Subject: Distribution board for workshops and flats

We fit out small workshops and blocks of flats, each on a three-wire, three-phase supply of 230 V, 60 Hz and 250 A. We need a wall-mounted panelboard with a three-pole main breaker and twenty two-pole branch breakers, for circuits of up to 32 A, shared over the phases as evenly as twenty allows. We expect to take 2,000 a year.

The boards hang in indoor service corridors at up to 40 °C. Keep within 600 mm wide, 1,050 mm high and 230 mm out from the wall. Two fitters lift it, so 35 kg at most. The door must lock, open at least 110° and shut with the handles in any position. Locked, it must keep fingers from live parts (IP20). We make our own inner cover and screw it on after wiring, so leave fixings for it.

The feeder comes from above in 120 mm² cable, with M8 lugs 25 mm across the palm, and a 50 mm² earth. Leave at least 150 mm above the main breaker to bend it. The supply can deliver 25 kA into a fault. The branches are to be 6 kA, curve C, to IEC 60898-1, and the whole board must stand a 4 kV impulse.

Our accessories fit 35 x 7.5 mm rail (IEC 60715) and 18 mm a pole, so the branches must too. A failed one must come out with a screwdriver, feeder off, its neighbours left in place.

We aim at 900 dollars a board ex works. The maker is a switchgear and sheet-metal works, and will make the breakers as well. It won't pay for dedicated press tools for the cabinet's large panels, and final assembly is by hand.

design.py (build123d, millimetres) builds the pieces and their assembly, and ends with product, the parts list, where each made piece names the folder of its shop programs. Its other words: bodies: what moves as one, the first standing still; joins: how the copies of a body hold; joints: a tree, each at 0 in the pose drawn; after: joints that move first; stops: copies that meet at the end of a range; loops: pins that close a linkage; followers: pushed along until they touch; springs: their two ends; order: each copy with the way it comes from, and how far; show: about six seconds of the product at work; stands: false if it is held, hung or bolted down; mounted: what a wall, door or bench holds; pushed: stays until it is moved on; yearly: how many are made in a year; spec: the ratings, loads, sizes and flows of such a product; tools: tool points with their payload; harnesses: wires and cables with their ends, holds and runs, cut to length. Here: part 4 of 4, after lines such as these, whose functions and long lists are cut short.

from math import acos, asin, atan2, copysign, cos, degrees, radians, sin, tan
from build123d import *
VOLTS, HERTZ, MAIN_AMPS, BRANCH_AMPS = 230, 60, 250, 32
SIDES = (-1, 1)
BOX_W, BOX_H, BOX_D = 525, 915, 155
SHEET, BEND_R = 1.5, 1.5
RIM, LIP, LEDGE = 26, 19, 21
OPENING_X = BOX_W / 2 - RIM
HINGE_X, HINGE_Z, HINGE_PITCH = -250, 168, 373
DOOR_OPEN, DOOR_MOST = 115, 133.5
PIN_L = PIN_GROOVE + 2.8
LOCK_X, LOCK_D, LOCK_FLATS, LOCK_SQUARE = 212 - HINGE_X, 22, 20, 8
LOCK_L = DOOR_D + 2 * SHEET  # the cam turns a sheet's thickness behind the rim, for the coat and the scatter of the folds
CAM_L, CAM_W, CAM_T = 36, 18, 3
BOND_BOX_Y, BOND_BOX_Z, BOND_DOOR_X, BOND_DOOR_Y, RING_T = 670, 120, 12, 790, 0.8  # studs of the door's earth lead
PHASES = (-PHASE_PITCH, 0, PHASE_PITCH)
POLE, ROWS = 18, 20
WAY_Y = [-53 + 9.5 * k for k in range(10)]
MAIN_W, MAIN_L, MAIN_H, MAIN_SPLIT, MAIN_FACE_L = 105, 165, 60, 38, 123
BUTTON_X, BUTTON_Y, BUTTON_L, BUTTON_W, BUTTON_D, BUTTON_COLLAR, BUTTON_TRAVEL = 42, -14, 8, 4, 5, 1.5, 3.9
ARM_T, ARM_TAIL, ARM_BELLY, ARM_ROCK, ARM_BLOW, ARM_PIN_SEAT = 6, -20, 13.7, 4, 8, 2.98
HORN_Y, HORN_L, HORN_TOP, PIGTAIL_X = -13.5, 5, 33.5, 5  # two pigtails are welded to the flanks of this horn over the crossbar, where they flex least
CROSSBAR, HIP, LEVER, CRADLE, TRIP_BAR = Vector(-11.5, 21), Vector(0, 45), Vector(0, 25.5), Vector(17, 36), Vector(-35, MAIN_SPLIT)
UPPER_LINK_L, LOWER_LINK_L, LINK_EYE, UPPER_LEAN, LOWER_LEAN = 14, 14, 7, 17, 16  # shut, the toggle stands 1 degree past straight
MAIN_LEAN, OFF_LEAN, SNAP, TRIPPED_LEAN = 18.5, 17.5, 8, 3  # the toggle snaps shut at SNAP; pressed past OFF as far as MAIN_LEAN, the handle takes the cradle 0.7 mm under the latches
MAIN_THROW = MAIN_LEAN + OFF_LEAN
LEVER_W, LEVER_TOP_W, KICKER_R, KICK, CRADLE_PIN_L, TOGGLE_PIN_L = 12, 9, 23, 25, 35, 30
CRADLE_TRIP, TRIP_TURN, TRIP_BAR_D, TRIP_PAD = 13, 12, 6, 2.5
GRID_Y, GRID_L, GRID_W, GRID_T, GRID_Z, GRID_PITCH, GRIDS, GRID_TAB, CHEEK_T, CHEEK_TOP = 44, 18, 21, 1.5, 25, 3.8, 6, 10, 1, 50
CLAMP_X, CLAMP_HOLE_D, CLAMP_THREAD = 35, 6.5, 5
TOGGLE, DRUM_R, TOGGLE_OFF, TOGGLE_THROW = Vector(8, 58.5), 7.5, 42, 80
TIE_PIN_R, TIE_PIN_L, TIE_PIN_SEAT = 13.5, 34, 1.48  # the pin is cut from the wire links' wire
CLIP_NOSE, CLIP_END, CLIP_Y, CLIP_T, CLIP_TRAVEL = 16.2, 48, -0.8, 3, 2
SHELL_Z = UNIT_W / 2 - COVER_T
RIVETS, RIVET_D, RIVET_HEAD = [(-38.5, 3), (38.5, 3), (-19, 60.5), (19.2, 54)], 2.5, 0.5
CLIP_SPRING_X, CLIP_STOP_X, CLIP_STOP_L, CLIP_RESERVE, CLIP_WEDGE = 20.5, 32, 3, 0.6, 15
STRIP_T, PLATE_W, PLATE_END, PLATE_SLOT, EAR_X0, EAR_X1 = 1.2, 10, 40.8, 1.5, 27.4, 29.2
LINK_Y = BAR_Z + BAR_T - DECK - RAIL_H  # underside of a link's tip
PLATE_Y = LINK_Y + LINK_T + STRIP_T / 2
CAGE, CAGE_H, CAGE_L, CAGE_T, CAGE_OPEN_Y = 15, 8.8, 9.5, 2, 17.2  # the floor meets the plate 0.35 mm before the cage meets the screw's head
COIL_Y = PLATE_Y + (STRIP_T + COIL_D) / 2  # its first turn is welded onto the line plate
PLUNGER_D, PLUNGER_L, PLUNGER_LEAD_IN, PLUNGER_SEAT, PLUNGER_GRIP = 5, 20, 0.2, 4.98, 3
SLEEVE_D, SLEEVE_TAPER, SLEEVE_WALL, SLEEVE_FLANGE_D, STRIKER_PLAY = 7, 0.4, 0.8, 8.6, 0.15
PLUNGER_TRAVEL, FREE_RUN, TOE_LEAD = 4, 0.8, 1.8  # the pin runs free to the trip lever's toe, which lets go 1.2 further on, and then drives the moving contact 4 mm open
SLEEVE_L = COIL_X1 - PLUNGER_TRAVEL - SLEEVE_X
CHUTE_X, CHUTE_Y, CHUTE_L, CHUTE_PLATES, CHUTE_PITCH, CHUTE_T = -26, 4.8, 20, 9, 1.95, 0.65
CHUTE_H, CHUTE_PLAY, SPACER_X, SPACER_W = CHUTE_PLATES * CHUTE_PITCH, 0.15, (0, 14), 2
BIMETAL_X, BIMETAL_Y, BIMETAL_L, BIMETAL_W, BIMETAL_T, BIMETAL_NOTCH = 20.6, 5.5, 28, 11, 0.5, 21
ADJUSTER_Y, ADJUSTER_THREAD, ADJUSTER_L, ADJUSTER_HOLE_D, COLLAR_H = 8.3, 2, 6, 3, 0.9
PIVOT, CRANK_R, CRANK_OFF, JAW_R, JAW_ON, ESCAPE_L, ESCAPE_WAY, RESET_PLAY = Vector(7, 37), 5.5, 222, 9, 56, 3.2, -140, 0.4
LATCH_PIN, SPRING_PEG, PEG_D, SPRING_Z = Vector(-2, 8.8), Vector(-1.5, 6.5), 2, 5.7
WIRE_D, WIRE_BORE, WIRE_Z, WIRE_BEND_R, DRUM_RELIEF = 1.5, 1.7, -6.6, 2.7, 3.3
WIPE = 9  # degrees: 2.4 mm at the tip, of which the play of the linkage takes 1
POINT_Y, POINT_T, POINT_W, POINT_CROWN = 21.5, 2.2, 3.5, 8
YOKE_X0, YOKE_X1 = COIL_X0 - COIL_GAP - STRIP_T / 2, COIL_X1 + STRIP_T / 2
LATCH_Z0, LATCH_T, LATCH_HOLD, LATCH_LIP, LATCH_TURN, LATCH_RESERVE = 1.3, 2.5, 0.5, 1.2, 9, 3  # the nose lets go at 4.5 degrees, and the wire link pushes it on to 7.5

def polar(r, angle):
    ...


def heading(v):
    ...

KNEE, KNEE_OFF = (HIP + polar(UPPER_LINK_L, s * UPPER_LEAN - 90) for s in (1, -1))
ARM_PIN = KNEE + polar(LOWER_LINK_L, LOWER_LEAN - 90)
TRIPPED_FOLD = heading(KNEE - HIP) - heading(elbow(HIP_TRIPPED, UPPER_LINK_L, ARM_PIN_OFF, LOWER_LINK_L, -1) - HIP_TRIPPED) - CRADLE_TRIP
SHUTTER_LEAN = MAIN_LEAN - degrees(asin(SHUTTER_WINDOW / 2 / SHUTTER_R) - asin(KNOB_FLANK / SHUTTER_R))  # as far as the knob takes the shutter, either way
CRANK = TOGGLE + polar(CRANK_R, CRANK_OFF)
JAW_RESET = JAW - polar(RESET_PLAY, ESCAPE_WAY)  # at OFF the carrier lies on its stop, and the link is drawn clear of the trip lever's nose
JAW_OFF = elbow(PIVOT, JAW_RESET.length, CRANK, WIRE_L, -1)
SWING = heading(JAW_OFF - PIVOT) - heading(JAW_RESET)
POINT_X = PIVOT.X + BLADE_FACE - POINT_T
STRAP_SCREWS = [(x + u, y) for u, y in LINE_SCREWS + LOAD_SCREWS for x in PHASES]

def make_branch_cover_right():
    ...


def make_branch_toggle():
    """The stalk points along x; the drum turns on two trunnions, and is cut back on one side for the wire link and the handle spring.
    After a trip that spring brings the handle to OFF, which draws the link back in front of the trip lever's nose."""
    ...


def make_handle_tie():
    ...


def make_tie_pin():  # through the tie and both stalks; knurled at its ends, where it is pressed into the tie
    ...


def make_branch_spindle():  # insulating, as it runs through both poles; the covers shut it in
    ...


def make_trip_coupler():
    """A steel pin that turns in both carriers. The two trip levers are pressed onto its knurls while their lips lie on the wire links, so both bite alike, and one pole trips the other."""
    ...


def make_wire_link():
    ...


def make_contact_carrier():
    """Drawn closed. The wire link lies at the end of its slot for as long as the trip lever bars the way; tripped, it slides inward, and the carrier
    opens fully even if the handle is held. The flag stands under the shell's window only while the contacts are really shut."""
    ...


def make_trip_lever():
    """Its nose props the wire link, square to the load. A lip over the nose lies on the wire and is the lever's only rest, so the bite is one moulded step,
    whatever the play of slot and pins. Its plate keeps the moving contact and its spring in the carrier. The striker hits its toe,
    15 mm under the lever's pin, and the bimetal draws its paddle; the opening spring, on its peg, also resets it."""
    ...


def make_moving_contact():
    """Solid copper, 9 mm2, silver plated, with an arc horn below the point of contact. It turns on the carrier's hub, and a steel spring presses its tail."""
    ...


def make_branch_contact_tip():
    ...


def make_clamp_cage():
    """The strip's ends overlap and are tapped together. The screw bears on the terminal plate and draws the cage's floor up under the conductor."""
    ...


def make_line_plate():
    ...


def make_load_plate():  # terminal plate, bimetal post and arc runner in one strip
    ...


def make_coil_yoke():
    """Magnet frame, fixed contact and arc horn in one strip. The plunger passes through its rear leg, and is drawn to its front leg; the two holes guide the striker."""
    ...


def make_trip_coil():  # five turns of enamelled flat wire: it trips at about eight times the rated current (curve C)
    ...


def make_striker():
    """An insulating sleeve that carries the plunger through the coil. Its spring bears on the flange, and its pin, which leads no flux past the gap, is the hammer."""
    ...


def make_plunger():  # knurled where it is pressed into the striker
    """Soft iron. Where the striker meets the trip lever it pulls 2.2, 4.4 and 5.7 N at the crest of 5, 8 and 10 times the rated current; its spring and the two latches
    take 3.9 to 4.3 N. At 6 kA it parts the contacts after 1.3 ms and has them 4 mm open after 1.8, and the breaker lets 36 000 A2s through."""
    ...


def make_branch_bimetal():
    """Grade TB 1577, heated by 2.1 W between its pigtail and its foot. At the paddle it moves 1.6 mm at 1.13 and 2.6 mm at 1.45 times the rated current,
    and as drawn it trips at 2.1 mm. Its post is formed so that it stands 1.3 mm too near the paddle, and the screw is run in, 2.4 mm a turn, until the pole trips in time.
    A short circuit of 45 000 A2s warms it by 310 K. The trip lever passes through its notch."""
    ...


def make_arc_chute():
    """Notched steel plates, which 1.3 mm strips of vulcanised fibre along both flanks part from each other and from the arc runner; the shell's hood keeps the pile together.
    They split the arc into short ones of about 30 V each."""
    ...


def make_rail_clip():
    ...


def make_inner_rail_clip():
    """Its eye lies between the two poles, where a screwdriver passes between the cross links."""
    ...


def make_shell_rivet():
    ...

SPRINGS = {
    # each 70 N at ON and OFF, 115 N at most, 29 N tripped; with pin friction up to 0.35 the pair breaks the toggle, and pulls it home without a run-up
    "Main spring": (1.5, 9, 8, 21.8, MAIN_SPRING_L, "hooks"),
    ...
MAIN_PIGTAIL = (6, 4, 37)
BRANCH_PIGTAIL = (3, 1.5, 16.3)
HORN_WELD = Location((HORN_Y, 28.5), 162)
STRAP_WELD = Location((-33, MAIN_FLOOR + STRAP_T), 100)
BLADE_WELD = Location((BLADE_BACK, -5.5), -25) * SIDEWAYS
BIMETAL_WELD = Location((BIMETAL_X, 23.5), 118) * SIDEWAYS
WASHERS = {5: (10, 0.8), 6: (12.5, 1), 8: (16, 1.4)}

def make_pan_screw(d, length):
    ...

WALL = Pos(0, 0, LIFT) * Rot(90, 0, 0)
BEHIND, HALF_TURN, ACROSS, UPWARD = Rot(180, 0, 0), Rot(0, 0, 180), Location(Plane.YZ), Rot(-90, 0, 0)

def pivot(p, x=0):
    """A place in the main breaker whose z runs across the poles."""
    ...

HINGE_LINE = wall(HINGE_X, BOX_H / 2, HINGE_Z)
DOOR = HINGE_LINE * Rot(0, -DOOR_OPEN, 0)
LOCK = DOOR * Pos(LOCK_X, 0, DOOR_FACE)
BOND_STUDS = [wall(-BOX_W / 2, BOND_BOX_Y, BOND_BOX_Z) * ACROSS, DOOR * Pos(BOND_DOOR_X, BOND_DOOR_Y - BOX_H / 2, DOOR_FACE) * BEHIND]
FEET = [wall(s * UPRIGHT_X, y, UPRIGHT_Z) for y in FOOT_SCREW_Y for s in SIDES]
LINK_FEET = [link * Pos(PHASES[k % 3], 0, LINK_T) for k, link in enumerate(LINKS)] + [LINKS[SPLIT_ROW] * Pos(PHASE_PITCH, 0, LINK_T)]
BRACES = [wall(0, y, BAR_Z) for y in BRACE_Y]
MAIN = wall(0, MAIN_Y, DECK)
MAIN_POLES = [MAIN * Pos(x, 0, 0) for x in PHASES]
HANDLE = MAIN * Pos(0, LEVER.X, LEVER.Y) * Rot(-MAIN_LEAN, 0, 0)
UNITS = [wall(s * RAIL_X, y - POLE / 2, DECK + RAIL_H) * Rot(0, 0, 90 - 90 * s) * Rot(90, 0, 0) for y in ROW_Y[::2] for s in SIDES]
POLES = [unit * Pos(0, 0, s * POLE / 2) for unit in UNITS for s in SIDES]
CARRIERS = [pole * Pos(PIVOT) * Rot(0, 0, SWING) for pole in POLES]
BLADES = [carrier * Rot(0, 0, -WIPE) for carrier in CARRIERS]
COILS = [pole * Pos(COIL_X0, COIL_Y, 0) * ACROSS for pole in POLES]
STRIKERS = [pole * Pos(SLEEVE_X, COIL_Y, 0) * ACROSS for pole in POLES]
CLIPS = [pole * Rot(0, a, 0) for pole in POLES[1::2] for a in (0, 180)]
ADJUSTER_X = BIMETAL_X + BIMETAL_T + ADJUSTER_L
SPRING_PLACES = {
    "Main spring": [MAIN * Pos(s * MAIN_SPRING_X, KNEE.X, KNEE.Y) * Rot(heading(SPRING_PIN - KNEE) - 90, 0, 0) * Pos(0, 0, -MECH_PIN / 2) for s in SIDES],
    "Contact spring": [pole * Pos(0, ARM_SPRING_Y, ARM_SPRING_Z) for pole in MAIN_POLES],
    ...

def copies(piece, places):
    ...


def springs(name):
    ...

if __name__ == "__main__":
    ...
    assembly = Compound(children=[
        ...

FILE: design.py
        *copies(make_branch_cover_right(), [unit * Pos(0, 0, SHELL_Z) for unit in UNITS]),  # Branch cover right
        *copies(make_shell_rivet(), [unit * Pos(x, y, 0) for unit in UNITS for x, y in RIVETS]),  # Shell rivet
        *copies(make_rail_clip(), CLIPS[::2]),  # Rail clip
        *copies(make_inner_rail_clip(), CLIPS[1::2]),  # Inner rail clip
        *springs("Clip spring"),  # Clip spring
        *copies(make_branch_toggle(), [pole * Pos(TOGGLE) * Rot(0, 0, TOGGLE_OFF) for pole in POLES]),  # Branch toggle
        *copies(make_handle_tie(), [unit * Pos(TOGGLE) * Rot(0, 0, TOGGLE_OFF) for unit in UNITS]),  # Handle tie
        *copies(make_tie_pin(), [unit * Pos(TOGGLE) * Rot(0, 0, TOGGLE_OFF) * Pos(TIE_PIN_R, 0, -TIE_PIN_L / 2) for unit in UNITS]),  # Tie pin
        *copies(make_branch_spindle(), [unit * Pos(PIVOT) for unit in UNITS]),  # Branch spindle
        *copies(make_wire_link(), [pole * Pos(CRANK.X, CRANK.Y, WIRE_Z) * Rot(0, 0, heading(JAW_OFF - CRANK)) for pole in POLES]),  # Wire link
        *springs("Handle spring"),  # Handle spring
        *copies(make_contact_carrier(), CARRIERS),  # Contact carrier
        *copies(make_moving_contact(), BLADES),  # Moving contact
        *springs("Branch contact spring"),  # Branch contact spring
        *copies(make_trip_lever(), CARRIERS),  # Trip lever
        *copies(make_trip_coupler(), [unit * Pos(PIVOT) * Rot(0, 0, SWING) * Pos(LATCH_PIN) for unit in UNITS]),  # Trip coupler
        *springs("Opening spring"),  # Opening spring
        *copies(make_clamp_cage(), [pole * Pos(x, y, 0) for pole in POLES for x, y in ((-CLAMP_X, LINK_Y), (CLAMP_X, CAGE_OPEN_Y))]),  # Clamp cage
        *copies(make_pan_screw(5, 12), [pole * Pos(s * CLAMP_X, PLATE_Y + STRIP_T / 2 + 12, 0) * UPWARD for pole in POLES for s in SIDES]),  # Clamp screw
        *copies(make_line_plate(), POLES),  # Line terminal plate
        *copies(make_load_plate(), POLES),  # Load terminal plate
        *copies(make_trip_coil(), COILS),  # Trip coil
        *copies(make_striker(), STRIKERS),  # Striker
        *copies(make_plunger(), [striker * Pos(0, 0, SLEEVE_L - SLEEVE_WALL - PLUNGER_L) for striker in STRIKERS]),  # Plunger
        *springs("Plunger spring"),  # Plunger spring
        *copies(make_coil_yoke(), POLES),  # Fixed contact yoke
        *copies(make_branch_contact_tip(), [pole * Pos(POINT_X, POINT_Y, 0) for pole in POLES]),  # Branch contact tip
        *copies(make_branch_bimetal(), [pole * Pos(BIMETAL_X, BIMETAL_Y, 0) for pole in POLES]),  # Branch bimetal
        *copies(make_pan_screw(ADJUSTER_THREAD, ADJUSTER_L), [pole * Pos(ADJUSTER_X, ADJUSTER_Y, 0) * ACROSS for pole in POLES]),  # Calibration screw
        *copies(make_arc_chute(), [pole * Pos(CHUTE_X, CHUTE_Y + CHUTE_H, 0) * Rot(90, 0, 0) for pole in POLES]),  # Arc chute
    ])


# ---- The product
def spot(place, *p):
    return [round(v, 3) for v in (place * Pos(*p)).position]


def way(place, *v):
    return [round(a - b, 4) for a, b in zip((place * Pos(*v)).position, place.position)]


def named(piece, *numbers):
    return [f"{piece}-{k}" for k in numbers]


def every(piece, count, first=1):
    return named(piece, *range(first, first + count))


def made(piece, material, finish, **more):
    return {piece: {"folder": piece.lower().replace(" ", "_"), "material": material, "finish": finish, **more}}


def bought(piece, what, **more):
    return {piece: {"bought": what, **more}}


def thread(male, d, pitch, z0, z1):
    return {"male": male, "d": d, "pitch": pitch, "from": [0, 0, z0], "to": [0, 0, z1]}


def combination_screw(piece, screw, d, pitch, length, grams):
    return bought(piece, f"{screw} M{d} x {length} with captive spring washer, DIN 6900", material="steel", finish=ZINC, grams=grams, threads=[thread(True, d, pitch, 0, WASHERS[d][1] - length)])


def flange_nut(piece, d, pitch, grams):
    return bought(piece, f"serrated flange nut DIN 6923 M{d}", material="steel", finish=ZINC, grams=grams, threads=[thread(False, d, pitch, 0, d)])


def put(names, source=None, travel=0, **more):
    step = {"put": [names] if isinstance(names, str) else names, **more}
    return step | {"from": source, "travel": travel} if source else step


def group(name, *steps):
    return {"group": name, "steps": list(steps)}


def joint(name, kind, on, moves, place, axis=(0, 0, 1), **more):
    return {"name": name, "type": kind, "on": on, "moves": moves, "at": spot(place, 0, 0, 0), "axis": way(place, *axis), **more}


def pin_loop(a, b, place):
    return {"between": [a, b], "at": spot(place, 0, 0, 0), "axis": way(place, 0, 0, 1)}


def stops(name, ends, *between):
    return [{"joint": name, "at": at, "between": list(between)} for at in ends]


def sprung(name, k, first, second):
    place = SPRING_PLACES[name][k - 1]
    return {"copy": f"{name}-{k}", "from": [first, spot(place, 0, 0, 0)], "to": [second, spot(place, 0, 0, SPRINGS[name][4])]}


def pigtail(name, after, cords, size, length, amps, start, end):
    """A flexible conductor of braided copper cords, compacted into one weld at each end; an end is its copy and its weld."""
    ends = {key: {"on": on, "by": "weld", "at": spot(weld, 0, 0, 0), "out": way(weld, 1, 0, 0)} for key, (on, weld) in (("moving", start), ("fixed", end))}
    cord = [name, "moving.1", "fixed.1", f"{size} mm2 PTFE flex brown", round(amps / cords, 2)]
    return {"name": name, "after": after, "ends": ends, "runs": [["moving", length, "fixed"]], "wires": [cord] * cords}


FRONT, BACK, LEFT, RIGHT, ABOVE, BELOW = [0, -1, 0], [0, 1, 0], [-1, 0, 0], [1, 0, 0], [0, 0, 1], [0, 0, -1]
DOOR_IN, DOOR_OUT = way(DOOR, 0, 0, -1), way(DOOR, 0, 0, 1)
OVER_LEDGE = [[0, -40, 0], [0, 0, 20], [0, -130, 0]]
PAINT, ZINC, SLATE, WHITE, YELLOW = "#b9bdac paint", "zinc steel", "#626e86 plastic", "#e9eaf0 plastic", "#dcc613 plastic"


def branch(k):
    """Bodies, joins, joints and order of the k-th branch breaker; its poles are a and b."""
    unit, a, b = UNITS[k - 1], 2 * k - 1, 2 * k
    toggle, link, carrier, blade, lever = (f"{body} {k}" for body in ("toggles", "wire links", "carriers", "moving contacts", "trip levers"))
    line, load, front = way(unit, -1, 0, 0), way(unit, 1, 0, 0), way(unit, 0, 1, 0)
    side = {a: way(unit, 0, 0, -1), b: way(unit, 0, 0, 1)}
    clip = {a: f"Rail clip-{k}", b: f"Inner rail clip-{k}"}
    joins = [[rivet, f"Branch {part}-{k}", "stake"] for rivet in every("Shell rivet", 4, 4 * k - 3) for part in ("cover left", "shell", "cover right")] + [[f"Tie pin-{k}", f"Handle tie-{k}", "press"]]
    aside, steps = [], [put(f"Branch shell-{k}"), put(f"Branch spindle-{k}", side[b], 40), put(f"Wire link-{b}", side[b], 25), put(f"Trip lever-{a}", side[a], 25)]
    for p in (a, b):
        joins += [[f"{one}-{p}", f"{other}-{p}", how] for one, other, how in (
            ("Trip coil", "Line terminal plate", "weld"), ("Trip coil", "Fixed contact yoke", "solder"), ("Branch contact tip", "Fixed contact yoke", "solder"),
            ("Branch bimetal", "Load terminal plate", "solder"), ("Calibration screw", "Load terminal plate", "glue"))]  # sealed with locking varnish once the pole is calibrated
        joins += [[f"Branch toggle-{p}", f"Handle tie-{k}", "snap"], [f"Trip lever-{p}", f"Trip coupler-{k}", "press"], [f"Plunger-{p}", f"Striker-{p}", "press"]]
        joins += [[f"{piece}-{p}", f"Branch shell-{k}", "press"] for piece in ("Line terminal plate", "Load terminal plate")]
        aside += [
            group(f"magnet {p}", put(f"Fixed contact yoke-{p}"), put(f"Branch contact tip-{p}", load, 5), put(f"Trip coil-{p}", side[p], 20), put(f"Line terminal plate-{p}", line, 10),
                  put(f"Plunger spring-{p}", line, 25), put(f"Striker-{p}", line, 45), put(f"Plunger-{p}", line, 35), put(f"Clamp cage-{2 * p - 1}", line, 15), put(f"Clamp screw-{2 * p - 1}", front, 20)),
            group(f"heater {p}", put(f"Load terminal plate-{p}"), put(f"Branch bimetal-{p}", side[p], 15), put(f"Moving contact-{p}", front, 15), put(f"Contact carrier-{p}", side[a], 15),
                  put(f"Branch contact spring-{p}", side[b], 10), put(f"Calibration screw-{p}", load, 25), put(f"Clamp cage-{2 * p}", load, 15), put(f"Clamp screw-{2 * p}", front, 20))]
        steps += [put(name, side[p], 25) for name in (f"@heater {p}", f"Arc chute-{p}", f"@magnet {p}", f"Branch toggle-{p}")]
    steps += [put(f"Trip coupler-{k}", side[b], 40), *[put(name, side[b], 25) for name in (f"Trip lever-{b}", f"Opening spring-{k}")]]
    # the clip springs are squeezed and laid in from the side
    steps += [put([clip[a], clip[b]], side[b], 35), put(named("Clip spring", a, b), in_place="threaded"), put(f"Branch cover right-{k}", side[b], 10)]
    steps += [put(name, side[a], 25) for name in (f"Wire link-{a}", f"Handle spring-{k}", f"Branch cover left-{k}")]
    steps += [put(every("Shell rivet", 4, 4 * k - 3), side[b], 40), put(f"Handle tie-{k}", way(unit, polar(1, TOGGLE_OFF)), 10), put(f"Tie pin-{k}", side[a], 40)]
    return {
        "bodies": {toggle: [*named("Branch toggle", a, b), f"Handle tie-{k}", f"Tie pin-{k}"], link: named("Wire link", a, b),
                   carrier: [*named("Contact carrier", a, b), *named("Branch contact spring", a, b)], blade: named("Moving contact", a, b),
                   lever: [*named("Trip lever", a, b), f"Trip coupler-{k}"], **{f"clip {p}": [clip[p]] for p in (a, b)},
                   **{f"plunger {p}": [f"Striker-{p}", f"Plunger-{p}"] for p in (a, b)}},
        "joins": joins,
        "joints": [joint(f"branch {k}", "hinge", "box", toggle, unit * Pos(TOGGLE), range=[0, TOGGLE_THROW]),
                   joint(f"branch link {k}", "hinge", toggle, link, unit * Pos(CRANK.X, CRANK.Y, -POLE / 2)),
                   joint(f"branch contacts {k}", "hinge", "box", carrier, unit * Pos(PIVOT)),
                   joint(f"branch wipe {k}", "hinge", carrier, blade, CARRIERS[a - 1], range=[0, WIPE + 5]),
                   joint(f"branch trip {k}", "hinge", carrier, lever, CARRIERS[a - 1] * Pos(LATCH_PIN), range=[0, LATCH_TURN]),
                   *[joint(f"plunger {p}", "slide", "box", f"plunger {p}", POLES[p - 1] * Pos(YOKE_X0, COIL_Y, 0), (1, 0, 0), range=[0, PLUNGER_TRAVEL], after={f"branch trip {k}": LATCH_TURN}) for p in (a, b)],
                   *[joint(f"rail clip {p}", "slide", "box", f"clip {p}", CLIPS[p - 1] * Pos(CLIP_STOP_X, CLIP_Y - CLIP_T / 2, 0), (1, 0, 0), range=[0, CLIP_TRAVEL]) for p in (a, b)]],
        "loops": [pin_loop(link, carrier, CARRIERS[a - 1] * Pos(JAW_RESET))],
        "followers": [{"joint": f"branch wipe {k}", "between": [f"Moving contact-{a}", f"Branch contact tip-{a}"], "toward": -1}],
        "stops": stops(f"branch {k}", (0, TOGGLE_THROW), f"Branch toggle-{a}", f"Branch shell-{k}")
                 + stops(f"branch trip {k}", [0], f"Trip lever-{a}", f"Wire link-{a}") + stops(f"branch trip {k}", [LATCH_TURN], f"Trip lever-{a}", f"Branch spindle-{k}")
                 + stops(f"branch wipe {k}", [0], f"Moving contact-{a}", f"Contact carrier-{a}")
                 + [stop for p in (a, b) for stop in stops(f"rail clip {p}", [0], clip[p], f"DIN rail-{2 - k % 2}") + stops(f"rail clip {p}", [CLIP_TRAVEL], clip[p], f"Branch shell-{k}")
                    + stops(f"plunger {p}", [0], f"Striker-{p}", f"Branch shell-{k}") + stops(f"plunger {p}", [PLUNGER_TRAVEL], f"Striker-{p}", f"Fixed contact yoke-{p}")],
        "springs": [sprung("Opening spring", k, "box", lever), sprung("Handle spring", k, "box", link),
                    *[spring for p in (a, b) for spring in (sprung("Branch contact spring", p, blade, carrier), sprung("Clip spring", p, f"clip {p}", "box"),
                                                            sprung("Plunger spring", p, f"plunger {p}", "box"))]],
        "harnesses": [pigtail(f"Branch pigtail {p}", f"Moving contact-{p}", *BRANCH_PIGTAIL, BRANCH_AMPS, (f"Moving contact-{p}", BLADES[p - 1] * BLADE_WELD),
                              (f"Branch bimetal-{p}", POLES[p - 1] * BIMETAL_WELD)) for p in (a, b)],
        "parked": {clip[p]: way(CLIPS[p - 1], CLIP_TRAVEL - 0.2, 0, 0) for p in (a, b)},
        "order": [*aside, group(f"branch breaker {k}", *steps)],
    }


BRANCHES = [branch(k + 1) for k in range(len(UNITS))]


def of_branches(word):
    return [item for one in BRANCHES for item in one[word]]


MAIN_ORDER = [  # the pigtails of main and branch breakers are welded on the bench, with both their ends in a jig
    *[group(f"line {k}", put(f"Line strap-{k}"), put(f"Main contact tip-{k}", FRONT, 25)) for k in (1, 2, 3)],
    *[group(f"pole {k}", put(f"Load strap-{k}"), put(f"Main bimetal-{k}", ABOVE, 25), put(f"Trip setting screw-{k}", BELOW, 20), put(f"Magnet yoke-{k}", path=[[0, 0, -3], [0, 30, 0]]),
            put(f"Contact arm-{k}", FRONT, 25), put(f"Main contact tip-{k + 3}", BACK, 10)) for k in (1, 2, 3)],
    *[group(f"chute {k}", put(f"Arc chute cheek-{2 * k - 1}"), put(every("Arc grid", GRIDS, GRIDS * (k - 1) + 1), RIGHT, 10), put(f"Arc chute cheek-{2 * k}", RIGHT, 10)) for k in (1, 2, 3)],
    group("trip bar", put("Trip bar-1"), put(every("Main latch", 2), FRONT, 20), put(every("Armature", 3), BACK, 10)),
    group("handle", put("Handle lever-1"), put("Main handle-1", way(HANDLE, 0, 0, 1), 15), put("Handle screw-1", way(HANDLE, 0, 0, -1), 65)),
    group("toggle", put("Cradle-1"), put(every("Upper toggle link", 2), BACK, 20), *[put(f"Hip rivet-{k}", path=[[-s * 7, 0, 0], [0, -20, 0]]) for k, s in enumerate(SIDES, 1)],
          put(every("Toggle link", 2), BACK, 20), put("Knee pin-1", LEFT, 30), put(every("Main spring", 2), BELOW, 20),
          put("@trip bar", path=[[0, 0, 1], [0, 8, 0], [0, 0, -40]]), put("@handle", FRONT, 45), put("Toggle pin-1", RIGHT, 35)),
    group("frame", put("Mechanism frame-1"), put(every("Mechanism clinch nut", 2), FRONT, 50)),
    group("mechanism", put("Crossbar-1"), put(every("Contact spring", 3), FRONT, 20), put(["@pole 1", "@pole 2", "@pole 3"], FRONT, 25), put("Arm pin-1", LEFT, 20), put("Arm pin-2", RIGHT, 20),
          put("@toggle", FRONT, 55), *[put(f"Link stud-{k}", path=[[s * 14, 0, 0], [0, 20, 0]]) for k, s in enumerate(SIDES, 1)],
          put("@frame", ABOVE, 90), put(named("Cradle pin", 1, 2), RIGHT, 65), *[put(f"Pivot stud-{k}", path=[[s * 5, 0, 0], [0, -35, 0]]) for k, s in enumerate(SIDES, 1)],
          put("Slot shutter-1", way(HANDLE, 0, 0, 1), 35)),
    # the knob goes through its slot aslant; the poles are calibrated last, with the cover screwed down
    group("main cover", put("Main breaker cover-1"), put("Trip button-1", BACK, 55), put("@mechanism", path=[[0, 1.8, 0], [0, 20, -5.9], [0, 60, 0]])),
    group("main breaker", put("Main breaker base-1"), put(every("Terminal nut", 6), FRONT, 30), put(["@line 1", "@line 2", "@line 3", "Trip bar spring-1"], FRONT, 40),
          put(["@chute 1", "@chute 2", "@chute 3"], FRONT, 40), put("@main cover", FRONT, 60), put(every("Strap screw", len(STRAP_SCREWS)) + every("Mechanism screw", 2), BACK, 15),
          put(every("Cover corner screw", 4) + every("Cover screw", 2), FRONT, 45), put("Main back sheet-1", BACK, 10)),
]

product = {
    "name": "Three-phase distribution panelboard",
    "yearly": 2000,
    "pieces": {
        **made("Box body", "steel DC01", PAINT), **made("End wall", "steel DC01", PAINT), **made("Gland plate", "steel DC01", PAINT),
        **made("Door", "steel DC01", PAINT), **made("Door stiffener", "steel DC01", PAINT),
        **made("Box hinge leaf", "structural steel S355", PAINT), **made("Door hinge leaf", "structural steel S355", PAINT),
        **made("Hinge pin", "cold-heading steel C10C", ZINC), **made("Lock cam", "steel DC01", ZINC),
        **made("Upright", "galvanised steel DX51D", ZINC), **made("Breaker bridge", "galvanised steel DX51D", ZINC),
        **made("Bus bridge", "galvanised steel DX51D", ZINC), **made("DIN rail", "galvanised steel DX51D", ZINC),
        **made("Standoff insulator", "BMC", "#931420 plastic"), **made("Insulator insert", "brass C360", "brass"),
        **made("Busbar L1", "copper ETP", "copper"), **made("Busbar L2", "copper ETP", "copper"), **made("Busbar L3", "copper ETP", "copper"),
        **made("Outer cross link", "copper ETP", "copper"), **made("Centre cross link", "copper ETP", "copper"), **made("Short link", "copper ETP", "copper"),
        **made("Bus brace", "SMC", "#931420 plastic"), **made("Earth bar", "copper ETP", "copper"), **made("Earth pillar", "copper ETP", "tin"), **made("Earth lug", "aluminium 6061-T6", "tin"),
        **made("Main breaker base", "BMC", "#465064 plastic"), **made("Main breaker cover", "BMC", SLATE), **made("Main back sheet", "polyester film", "white plastic"),
        **made("Line strap", "copper ETP", "silver"), **made("Load strap", "nickel silver", "silver"), **made("Arm pin", "cold-heading steel C10C", ZINC),
        **made("Link stud", "cold-heading steel C10C", ZINC), **made("Knee pin", "cold-heading steel C10C", ZINC, set=True), **made("Hip rivet", "cold-heading steel C10C", ZINC, set=True),
        **made("Main contact tip", "tungsten-copper contact", "tungsten"), **made("Contact arm", "copper ETP", "copper"), **made("Crossbar", "BMC", "#d9d2b0 plastic"),
        **made("Mechanism frame", "structural steel S355", ZINC), **made("Cradle", "steel DC01", ZINC), **made("Toggle link", "steel DC01", ZINC), **made("Upper toggle link", "steel DC01", ZINC),
        **made("Pivot stud", "cold-heading steel C10C", ZINC), **made("Handle lever", "structural steel S355", ZINC), **made("Main handle", "BMC", "black plastic"),
        **made("Trip bar", "BMC", "#d9d2b0 plastic"), **made("Main latch", "steel C45", "blackened steel"), **made("Armature", "steel DC01", ZINC),
        **made("Magnet yoke", "steel DC01", "nickel"), **made("Main bimetal", "bimetal strip steel", "steel"), **made("Trip button", "PA6 V0", "#b5203a plastic"),
        **made("Slot shutter", "PBT-GF30 V0", "black plastic"), **made("Arc grid", "steel DC01", ZINC), **made("Arc chute cheek", "vulcanised fibre", "#a8503c card"),
        **made("Branch shell", "PA6-GF30 V0", WHITE), **made("Branch cover left", "PA6-GF30 V0", WHITE), **made("Branch cover right", "PA6-GF30 V0", WHITE),
        **made("Rail clip", "acetal (POM)", YELLOW), **made("Inner rail clip", "acetal (POM)", YELLOW),
        **made("Branch toggle", "PA6-GF30 V0", WHITE), **made("Handle tie", "PA6 V0", "#303a54 plastic"), **made("Tie pin", "stainless steel 304", "stainless steel"),
        **made("Branch spindle", "pultruded GRP", "#d9d2b0 plastic"), **made("Trip coupler", "cold-heading steel C10C", ZINC),
        **made("Wire link", "stainless steel 304", "stainless steel"), **made("Contact carrier", "PBT-GF30 V0", "#b5402e plastic"), **made("Trip lever", "PBT-GF30 V0", "#d9d2b0 plastic"),
        **made("Moving contact", "copper ETP", "silver"), **made("Branch contact tip", "silver contact AgNi", "silver"),
        **made("Clamp cage", "steel DC01", ZINC), **made("Line terminal plate", "copper ETP", "copper"), **made("Load terminal plate", "copper ETP", "copper"),
        **made("Trip coil", "copper winding", "copper"), **made("Striker", "PBT-GF30 V0", WHITE), **made("Plunger", "cold-heading steel C10C", ZINC),
        **made("Fixed contact yoke", "steel DC01", "copper"), **made("Branch bimetal", "bimetal strip steel", "steel"),
        **made("Arc chute", "laminated pressboard", "steel"),

        **{name: about for spring in SPRINGS for name, about in made(spring, "spring steel", "steel").items()},
        **bought("Shell rivet", "tubular rivet DIN 7340 A 2.5 x 0.3 x 38", material="brass", finish="brass", grams=0.7, set=True),
        **bought("Circuit directory", "self-adhesive label 105 x 155", material="card", finish="white plastic", grams=4),
        **bought("Lock housing", "quarter-turn cam lock M22 with keyed wing knob", material="zinc", finish="chrome", grams=45, threads=[thread(True, LOCK_D, 1.5, 0, -LOCK_L)]),
        **bought("Lock knob", "quarter-turn cam lock M22 with keyed wing knob", material="zinc", finish="chrome", grams=55,
                 threads=[thread(False, 5, 0.8, 0.2 - LOCK_L - CAM_T, 11 - LOCK_L - CAM_T)]),
        **bought("Lock nut", "thin nut M22 x 1.5", material="steel", finish=ZINC, grams=10, threads=[thread(False, LOCK_D, 1.5, 0, 5)]),
        **bought("Cam screw", "ISO7045 M5x8"), **bought("Gland plate screw", "TAPPING 4.2x9.5"), **bought("Hinge pin clip", "DIN6799 4"),
        **bought("Bond stud", "STUD M5x12"), **flange_nut("Bond nut", 5, 0.8, 1.8),
        **bought("Frame stud", "STUD M6x60"), **bought("Frame nut", "ISO4032 M6"), **flange_nut("Frame flange nut", 6, 1, 3.3),
        **bought("Bridge screw", "ISO7045 M5x25"), **bought("Bridge nut", "ISO4032 M5"), **bought("Rail screw", "ISO7045 M5x8"), **bought("Rail clinch nut", "CLINCH M5"),
        **bought("Insulator screw", "ISO7045 M6x8"), **bought("Brace screw", "ISO7045 M4x25"),
        **combination_screw("Busbar screw", "slotted pan head screw", 6, 1, 12, 5.5), **combination_screw("Link screw", "pan head screw", 5, 0.8, 8, 3),
        **bought("Earth stud", "STUD M5x65"), **flange_nut("Earth nut", 5, 0.8, 1.8), **bought("Earth bar screw", "ISO7045 M4x12", finish="brass"),
        **bought("Lug screw", "ISO7045 M5x12"), **bought("Lug set screw", "ISO4026 M8x16"),
        **bought("Cover corner screw", "TAPPING 2.9x32"), **bought("Cover screw", "TAPPING 2.9x22"), **bought("Handle screw", "TAPPING 2.9x6.5"),
        **bought("Main fixing screw", "ISO4762 M4x45"), **bought("Main clinch nut", "CLINCH M4"),
        **bought("Strap screw", "ISO7380 M4x6"), **bought("Mechanism screw", "ISO7045 M3x5"),  # these, the brace screws and the cam screw have a locking patch
        **bought("Terminal nut", "ISO4032 M8"), **combination_screw("Terminal bolt", "socket cap screw", 8, 1.25, 20, 15),
        **bought("Trip setting screw", "ISO4026 M3x6"), **bought("Mechanism clinch nut", "CLINCH M3"), **bought("Cradle pin", "ISO2338 3x35"),
        **bought("Toggle pin", "hardened dowel pin ISO 8734 3 m6 x 30", material="hardened steel", finish="steel", grams=1.7),
        **bought("Clamp screw", "ISO7045 M5x12"), **bought("Calibration screw", "ISO7045 M2x6"),
    },
    "bodies": {
        "box": ["Box body-1"],
        "door": ["Door-1", "Door stiffener-1", *every("Door hinge leaf", 3), *every("Hinge pin", 3), *every("Hinge pin clip", 3), "Circuit directory-1", "Lock housing-1", "Lock nut-1",
                 "Bond stud-2", "Bond nut-2"],
        "lock": ["Lock knob-1", "Lock cam-1", "Cam screw-1"],
        "main handle": ["Handle lever-1", "Main handle-1", "Handle screw-1", "Toggle pin-1"],
        "shutter": ["Slot shutter-1"],
        "cradle": ["Cradle-1", *every("Hip rivet", 2)],
        "upper links": [*every("Upper toggle link", 2), "Knee pin-1"],
        "lower links": every("Toggle link", 2),
        "crossbar": ["Crossbar-1", *every("Arm pin", 2), *every("Link stud", 2), *every("Contact spring", 3)],
        **{f"arm {k}": [f"Contact arm-{k}", f"Main contact tip-{k + 3}"] for k in (1, 2, 3)},
        "trip bar": ["Trip bar-1", *every("Main latch", 2), *every("Armature", 3)],
        "trip button": ["Trip button-1"],
        **{name: names for one in BRANCHES for name, names in one["bodies"].items()},
    },
    "joins": [
        *[[name, "Box body-1", "weld"] for name in every("End wall", 2) + every("Box hinge leaf", 3)],
        *[[name, "Door-1", "weld"] for name in ["Door stiffener-1", *every("Door hinge leaf", 3)]],
        *[[name, "Box body-1", "press"] for name in every("Frame stud", 4) + every("Earth stud", 4) + ["Bond stud-1"]], ["Bond stud-2", "Door-1", "press"],
        *[[f"{nut}-{k + 1}", f"{member}-{k // 2 + 1}", "press"] for nut, member in (("Rail clinch nut", "Bus bridge"), ("Main clinch nut", "Breaker bridge")) for k in range(4)],
        *[[f"Standoff insulator-{k // 2 + 1}", f"Insulator insert-{k + 1}", "overmould"] for k in range(12)],
        ["Circuit directory-1", "Door-1", "glue"], ["Main back sheet-1", "Main breaker base-1", "glue"], *[["Trip bar-1", name, "overmould"] for name in every("Main latch", 2) + every("Armature", 3)],
        *[join for k in (1, 2, 3) for join in (
            [f"Main contact tip-{k}", f"Line strap-{k}", "solder"], [f"Main contact tip-{k + 3}", f"Contact arm-{k}", "solder"],
            [f"Main bimetal-{k}", f"Load strap-{k}", "solder"], [f"Magnet yoke-{k}", f"Load strap-{k}", "solder"],
            [f"Trip setting screw-{k}", f"Main bimetal-{k}", "glue"])],  # sealed with locking varnish once the pole is calibrated
        *[[f"Arc grid-{k + 1}", f"Arc chute cheek-{2 * (k // GRIDS) + side}", "press"] for k in range(3 * GRIDS) for side in (1, 2)],
        *[[name, "Mechanism frame-1", "press"] for name in every("Cradle pin", 2) + every("Pivot stud", 2)],
        *[[name, "Cradle-1", "stake"] for name in every("Hip rivet", 2)], *[["Knee pin-1", name, "press"] for name in every("Upper toggle link", 2)],
        ["Toggle pin-1", "Handle lever-1", "press"], *[[name, "Crossbar-1", "press"] for name in every("Arm pin", 2) + every("Link stud", 2)],
        *of_branches("joins"),
    ],
    "joints": [
        joint("door", "hinge", "box", "door", HINGE_LINE, (0, 1, 0), range=[DOOR_OPEN - DOOR_MOST, DOOR_OPEN], holds_by="hand"),
        joint("lock", "hinge", "door", "lock", LOCK, (0, 0, -1), range=[0, 90], holds_by=["Lock knob-1", "Lock housing-1"]),
        joint("main handle", "hinge", "box", "main handle", pivot(LEVER), range=[0, MAIN_THROW]),  # at a reset, handle and cradle go on together for 1 degree
        joint("shutter", "hinge", "box", "shutter", pivot(LEVER), range=[0, 2 * SHUTTER_LEAN]),
        joint("cradle", "hinge", "box", "cradle", pivot(CRADLE), (0, 0, -1), range=[0, CRADLE_TRIP], holds_by=["Cradle-1", "Main latch-1"],
              after={"cradle": 0, "main handle": 0, "trip button": BUTTON_TRAVEL, "upper links": KICK - CRADLE_TRIP}),
        joint("upper links", "hinge", "cradle", "upper links", pivot(HIP), (0, 0, -1), range=[0, 2 * UPPER_LEAN], after={"main handle": MAIN_THROW, "cradle": 0}),
        joint("knee", "hinge", "upper links", "lower links", pivot(KNEE)),
        joint("main contacts", "hinge", "box", "crossbar", pivot(CROSSBAR)),
        *[joint(f"wipe {k + 1}", "hinge", "crossbar", f"arm {k + 1}", pivot(ARM_PIN, x), (0, 0, -1), range=[-ARM_BLOW, ARM_ROCK]) for k, x in enumerate(PHASES)],
        joint("trip button", "slide", "box", "trip button", MAIN * Pos(BUTTON_X, BUTTON_Y, MAIN_H), (0, 0, -1), range=[0, BUTTON_TRAVEL], holds_by=["Trip button-1", "Trip bar-1"]),
        joint("trip bar", "hinge", "box", "trip bar", pivot(TRIP_BAR), (0, 0, -1), range=[0, TRIP_TURN]),
        *of_branches("joints"),
    ],
    "loops": [pin_loop("lower links", "crossbar", pivot(ARM_PIN)), *of_branches("loops")],
    # Bimetals and armatures turn the trip bar too, and so does the cradle as it passes the latch at a reset
    "followers": [{"joint": "trip bar", "between": ["Trip bar-1", "Trip button-1"], "toward": -1}, {"joint": "shutter", "between": ["Slot shutter-1", "Main handle-1"], "pushed": True},
                  *[{"joint": f"wipe {k}", "between": [f"Main contact tip-{k + 3}", f"Main contact tip-{k}"], "toward": 1} for k in (1, 2, 3)], *of_branches("followers")],
    "stops": [
        *stops("door", [DOOR_OPEN], "Door-1", "Box body-1"), *[stop for leaf in every("Box hinge leaf", 3) for stop in stops("door", [DOOR_OPEN - DOOR_MOST], "Door-1", leaf)],
        *stops("main handle", [0], "Handle lever-1", "Cradle pin-2"), *stops("main handle", [MAIN_THROW], "Toggle pin-1", "Cradle-1"),
        *stops("upper links", [0], "Upper toggle link-1", "Cradle pin-2"), *stops("upper links", [2 * UPPER_LEAN], "Crossbar-1", "Main breaker cover-1"),
        *[stop for k in (1, 2, 3) for stop in stops(f"wipe {k}", [ARM_ROCK], f"Contact arm-{k}", "Crossbar-1")],
        *stops("cradle", [CRADLE_TRIP], "Cradle-1", "Cradle pin-2"),
        *stops("trip button", [0], "Trip button-1", "Main breaker cover-1"), *stops("trip button", [BUTTON_TRAVEL], "Trip button-1", "Main breaker base-1"),
        *of_branches("stops"),
    ],
    "springs": [*[sprung("Main spring", k, "upper links", "main handle") for k in (1, 2)], sprung("Trip bar spring", 1, "trip bar", "box"),
                *[sprung("Contact spring", k, "crossbar", f"arm {k}") for k in (1, 2, 3)], *of_branches("springs")],
    # Supply: a three-wire feeder, 230 V 60 Hz, 250 A, on the main breaker's upper M8 pads; its earth conductor goes in the earth lug.
    # Each phase: line strap, contact tips, contact arm, two pigtails, load strap, busbar, cross links; then in each branch pole (32 A): cage clamp,
    # line plate, trip coil, yoke, contact tip, moving contact, pigtail, bimetal, load plate, cage clamp. Feeder and branch cables are the installer's.
    # Earth: lug, bar, copper pillars, box; the frame by its serrated nuts, the door by its lead, the gland plates by their screws. Studs and seats are masked from the powder.
    "harnesses": [{  # the door's earth lead
        "name": "Door bond", "after": "Hinge pin clip-1",
        "ends": {"box": {"on": "Bond stud-1", "by": "ring M5", "at": spot(BOND_STUDS[0], 0, 0, SHEET), "out": ABOVE, "row": RIGHT},
                 "door": {"on": "Bond stud-2", "by": "ring M5", "at": spot(BOND_STUDS[1], 0, 0, SHEET), "out": BELOW, "row": DOOR_IN}},
        "runs": [["box", 150, spot(WALL, 6 - OPENING_X, BOND_BOX_Y + 45, BOX_D - LIP), spot(WALL, 4 - OPENING_X, BOND_DOOR_Y - 50, HINGE_Z), "door"]],
        "wires": [["PE", "box.1", "door.1", "4 mm2 flex green-yellow"]],
    }, *[pigtail(f"Main pigtail {k} {side}", f"Contact arm-{k}", *MAIN_PIGTAIL, MAIN_AMPS / 2, (f"Contact arm-{k}", pole * Pos(x, 0, 0) * ACROSS * HORN_WELD),
                 (f"Load strap-{k}", pole * Pos(x, 0, 0) * ACROSS * STRAP_WELD))
         for k, pole in enumerate(MAIN_POLES, 1) for side, x in (("left", -PIGTAIL_X), ("right", PIGTAIL_X))], *of_branches("harnesses")],
    "order": [
        put("Box body-1"), put(every("Frame stud", 4) + every("Earth stud", 4), BACK, 75), put("Bond stud-1", LEFT, 20), put("End wall-1", BELOW, 60), put("End wall-2", ABOVE, 60),
        put(every("Box hinge leaf", 3), FRONT, 40),
        put("Gland plate-1", BELOW, 10), put(every("Gland plate screw", 8), BELOW, 15), put("Gland plate-2", ABOVE, 10), put(every("Gland plate screw", 8, 9), ABOVE, 15),
        put(every("Frame nut", 4), path=OVER_LEDGE), put(every("Earth pillar", 4), FRONT, 160), put(every("Earth bar", 2), FRONT, 160), put(every("Earth nut", 4), FRONT, 160),
        put(every("Earth bar screw", 2 * len(WAY_Y)), FRONT, 160), put("Earth lug-1", FRONT, 160), put(["Lug screw-1", "Lug set screw-1"], FRONT, 160),
        *MAIN_ORDER,
        *of_branches("order"),
        *[group(f"insulator {k}", put(f"Standoff insulator-{k}"), put(f"Insulator insert-{2 * k - 1}", BACK, 12), put(f"Insulator insert-{2 * k}", FRONT, 12)) for k in range(1, 7)],
        group("bus", put(["Busbar L1-1", "Busbar L2-1", "Busbar L3-1"]), put(every("Outer cross link", 12) + every("Centre cross link", 7) + every("Short link", 2), FRONT, 20),
              put(every("Link screw", len(LINK_FEET)), FRONT, 25), put(every("Bus brace", len(BRACES)), BACK, 10), put(every("Brace screw", len(BRACES)), BACK, 30),
              *[put(f"@branch breaker {k + 1}", way(unit, 1, 0, 0), 20) for k, unit in enumerate(UNITS)],
              *[put(f"DIN rail-{k + 1}", BACK, 15, aside={clip: move for one in BRANCHES[k::2] for clip, move in one["parked"].items()}) for k in (0, 1)]),
        group("interior", put(every("Upright", 2)), put(every("Breaker bridge", 2) + every("Bus bridge", 2), FRONT, 20),
              put(every("Rail clinch nut", 4) + every("Main clinch nut", 4), BACK, 70), put(every("Bridge screw", len(FEET)), BACK, 45), put(every("Bridge nut", len(FEET)), FRONT, 50),
              put([f"@insulator {k}" for k in range(1, 7)], FRONT, 20), put(every("Insulator screw", 6), BACK, 75),
              put("@main breaker", FRONT, 40), put(every("Main fixing screw", 4), FRONT, 95),
              put("@bus", FRONT, 100), put(every("Rail screw", 4), FRONT, 95), put(every("Busbar screw", 6) + every("Terminal bolt", 6), FRONT, 80)),
        put("@interior", path=OVER_LEDGE), put(every("Frame flange nut", 4), path=OVER_LEDGE),
        group("door", put("Door-1"), put("Bond stud-2", DOOR_OUT, 20), put(every("Door hinge leaf", 3), DOOR_IN, 30), put("Door stiffener-1", DOOR_IN, 30), put("Circuit directory-1", DOOR_IN, 30),
              put(["Lock housing-1", "Lock knob-1"], DOOR_OUT, 35), put("Lock nut-1", DOOR_IN, 35), put("Lock cam-1", DOOR_IN, 10), put("Cam screw-1", DOOR_IN, 15)),
        put("@door", DOOR_OUT, 60), put(every("Hinge pin", 3), path=[[0, 0, -round(PIN_L + 1)], [round(40 * v, 2) for v in DOOR_IN]]), put(every("Hinge pin clip", 3), DOOR_IN, 30),
        put("Bond nut-1", path=[[40, 0, 0], [0, -60, 0]]), put("Bond nut-2", DOOR_IN, 30),
    ],
    "show": [
        {"move": {"door": DOOR_OPEN}, "seconds": 1.2},
        {"move": {"lock": 90}, "seconds": 0.4},
        {"move": {"lock": 0}, "seconds": 0.4},
        {"move": {"door": 0}, "seconds": 1.2},
        {"move": {"trip button": BUTTON_TRAVEL}, "seconds": 0.3},
        {"move": {"cradle": CRADLE_TRIP, "upper links": KICK - CRADLE_TRIP}, "seconds": 0.1},
        {"move": {"main handle": MAIN_LEAN, "cradle": CRADLE_TRIP, "upper links": TRIPPED_FOLD}, "seconds": 0.2},
        {"move": {"main handle": MAIN_THROW, "cradle": 0, "upper links": 2 * UPPER_LEAN}, "seconds": 0.5},
        {"move": {"trip button": 0}, "seconds": 0.2},
        {"move": {"main handle": MAIN_LEAN - SNAP}, "seconds": 0.4},
        {"move": {"main handle": 0, "cradle": 0, "upper links": 0}, "seconds": 0.1},
        *[{"move": {f"branch {2 * row + column}": TOGGLE_THROW for row in range(len(PHASES))}, "seconds": 0.7} for column in (1, 2)],
    ],
    "stands": False,
    "mounted": ["Box body-1"],
    "spec": {
        # ka is that of the main breaker and the bus; the main backs up the 6 kA branches. Like the trip currents, these await a type test; ip holds with the door locked, as the inner cover is left off
        "volts": VOLTS, "amps": MAIN_AMPS, "hz": HERTZ, "ka": 25, "bil_kv": 4, "watts_lost": 170, "cooling": "AN", "ip": "IP20",
        "grams": 31000,
        "mates": [["DIN rail-1", "DIN rail"], ["Branch shell-1", "DIN foot"], ["Line strap-2", "lug M8"]],
        "swap": {"pull": RIGHT, "grip": "Branch shell-2", "release": "rail clip 3", "live": False, "tools": True},  # with its line clamps open and both clips parked, it is first lifted 6 mm
    },
}
